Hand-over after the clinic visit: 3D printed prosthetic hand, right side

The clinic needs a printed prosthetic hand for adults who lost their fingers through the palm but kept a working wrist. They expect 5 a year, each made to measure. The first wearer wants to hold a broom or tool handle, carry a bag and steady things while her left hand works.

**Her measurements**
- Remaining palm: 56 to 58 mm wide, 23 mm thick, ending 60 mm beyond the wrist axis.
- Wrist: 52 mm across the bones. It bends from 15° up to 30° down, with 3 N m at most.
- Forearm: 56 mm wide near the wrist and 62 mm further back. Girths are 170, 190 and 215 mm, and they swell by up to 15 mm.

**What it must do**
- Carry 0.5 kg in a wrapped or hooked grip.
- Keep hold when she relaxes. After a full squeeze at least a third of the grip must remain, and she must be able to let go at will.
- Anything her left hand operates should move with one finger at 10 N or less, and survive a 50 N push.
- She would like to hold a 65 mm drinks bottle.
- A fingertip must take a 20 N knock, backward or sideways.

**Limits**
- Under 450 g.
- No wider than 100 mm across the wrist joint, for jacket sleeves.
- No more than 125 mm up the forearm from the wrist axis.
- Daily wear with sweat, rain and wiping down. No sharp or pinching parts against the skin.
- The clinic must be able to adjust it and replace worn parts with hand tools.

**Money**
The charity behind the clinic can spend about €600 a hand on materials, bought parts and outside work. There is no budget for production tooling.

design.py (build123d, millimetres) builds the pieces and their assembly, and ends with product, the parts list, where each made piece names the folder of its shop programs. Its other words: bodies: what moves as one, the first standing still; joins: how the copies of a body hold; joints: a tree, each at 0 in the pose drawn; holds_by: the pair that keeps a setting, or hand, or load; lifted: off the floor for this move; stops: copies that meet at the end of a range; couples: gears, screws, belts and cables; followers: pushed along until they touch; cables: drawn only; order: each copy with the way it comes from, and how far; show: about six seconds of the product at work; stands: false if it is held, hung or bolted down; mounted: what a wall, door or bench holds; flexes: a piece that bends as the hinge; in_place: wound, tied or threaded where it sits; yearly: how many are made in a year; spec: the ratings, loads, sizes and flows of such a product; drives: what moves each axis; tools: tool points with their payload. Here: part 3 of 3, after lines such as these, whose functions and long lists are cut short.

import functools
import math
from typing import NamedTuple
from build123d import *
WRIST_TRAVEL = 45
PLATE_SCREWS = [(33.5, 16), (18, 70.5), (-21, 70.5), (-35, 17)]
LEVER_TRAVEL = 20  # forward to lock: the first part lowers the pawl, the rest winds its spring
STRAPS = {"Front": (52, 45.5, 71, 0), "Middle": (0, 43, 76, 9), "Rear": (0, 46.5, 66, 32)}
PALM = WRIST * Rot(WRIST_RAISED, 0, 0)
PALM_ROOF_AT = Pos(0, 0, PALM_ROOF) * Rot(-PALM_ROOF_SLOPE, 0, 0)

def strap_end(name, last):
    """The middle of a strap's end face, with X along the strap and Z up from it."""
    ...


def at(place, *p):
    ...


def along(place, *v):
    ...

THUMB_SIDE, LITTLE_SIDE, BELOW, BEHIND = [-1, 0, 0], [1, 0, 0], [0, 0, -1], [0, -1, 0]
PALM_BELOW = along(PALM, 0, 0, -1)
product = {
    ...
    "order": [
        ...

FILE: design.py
        {"put": ["Palm liner-1"], "from": along(PALM * PALM_ROOF_AT, 0, 0, -1), "travel": 55},
        {"group": "plate", "steps": [{"put": ["Palm plate-1"]}, {"put": ["Palm pad-1"], "from": along(PALM, 0, 0, 1), "travel": 10}]},
        {"put": ["@plate"], "from": PALM_BELOW, "travel": 25},
        {"put": [f"Plate screw-{k + 1}" for k in range(len(PLATE_SCREWS))], "from": PALM_BELOW, "travel": 25},
        # Tapes are sewn on, and tabs riveted, before a strap is threaded tail first; listed after it
        *(step for k, name in enumerate(STRAPS) for step in (
            {"put": [f"{name} strap-1"], "in_place": "threaded"},
            {"put": [f"Loop tape-{k + 1}"], "from": BEHIND, "travel": 20},
            {"put": [f"Hook tape-{k + 1}"], "from": BEHIND, "travel": 20},
            {"put": [f"Stop tab-{k + 1}"], "from": along(strap_end(name, False), -1, 0, 0), "travel": 20},
            {"put": [f"Rivet-{k + 1}"], "from": along(strap_end(name, False), 0, 0, 1), "travel": 12})),
    ],
    "show": [{"move": {"lever": LEVER_TRAVEL}, "seconds": 0.5}, {"move": {"wrist": WRIST_TRAVEL}, "seconds": 1.9}, {"move": {"lever": 0}, "seconds": 0.7},
             {"move": {"wrist": 0}, "seconds": 1.1}, {"move": {"wrist": 30}, "seconds": 1}, {"move": {"wrist": 0}, "seconds": 0.9}],
    "drives": [],  # no motor: the wearer's wrist moves it
    "tools": [{"on": "Palm plate-1", "at": at(PALM, 0, 65, -30), "payload_kg": 0.5}],
    "stands": False,
    "mounted": ["Gauntlet-1"],  # the wearer's forearm holds it
    "spec": {
        "size": [None, 270, None],
        "grams": 320,
        "loads": [{"joint": "wrist", "newton_metres": 3}, {"joint": "lever", "newtons": 50}],  # the lever moves at under 10 N; 50 is a finger's full force
        "work": [{"drive": "wrist", "by": "hand", "out": "middle knuckle", "travel": 61, "newtons": 160}],  # 24 N in the line, before friction and the block's spring
    },
}
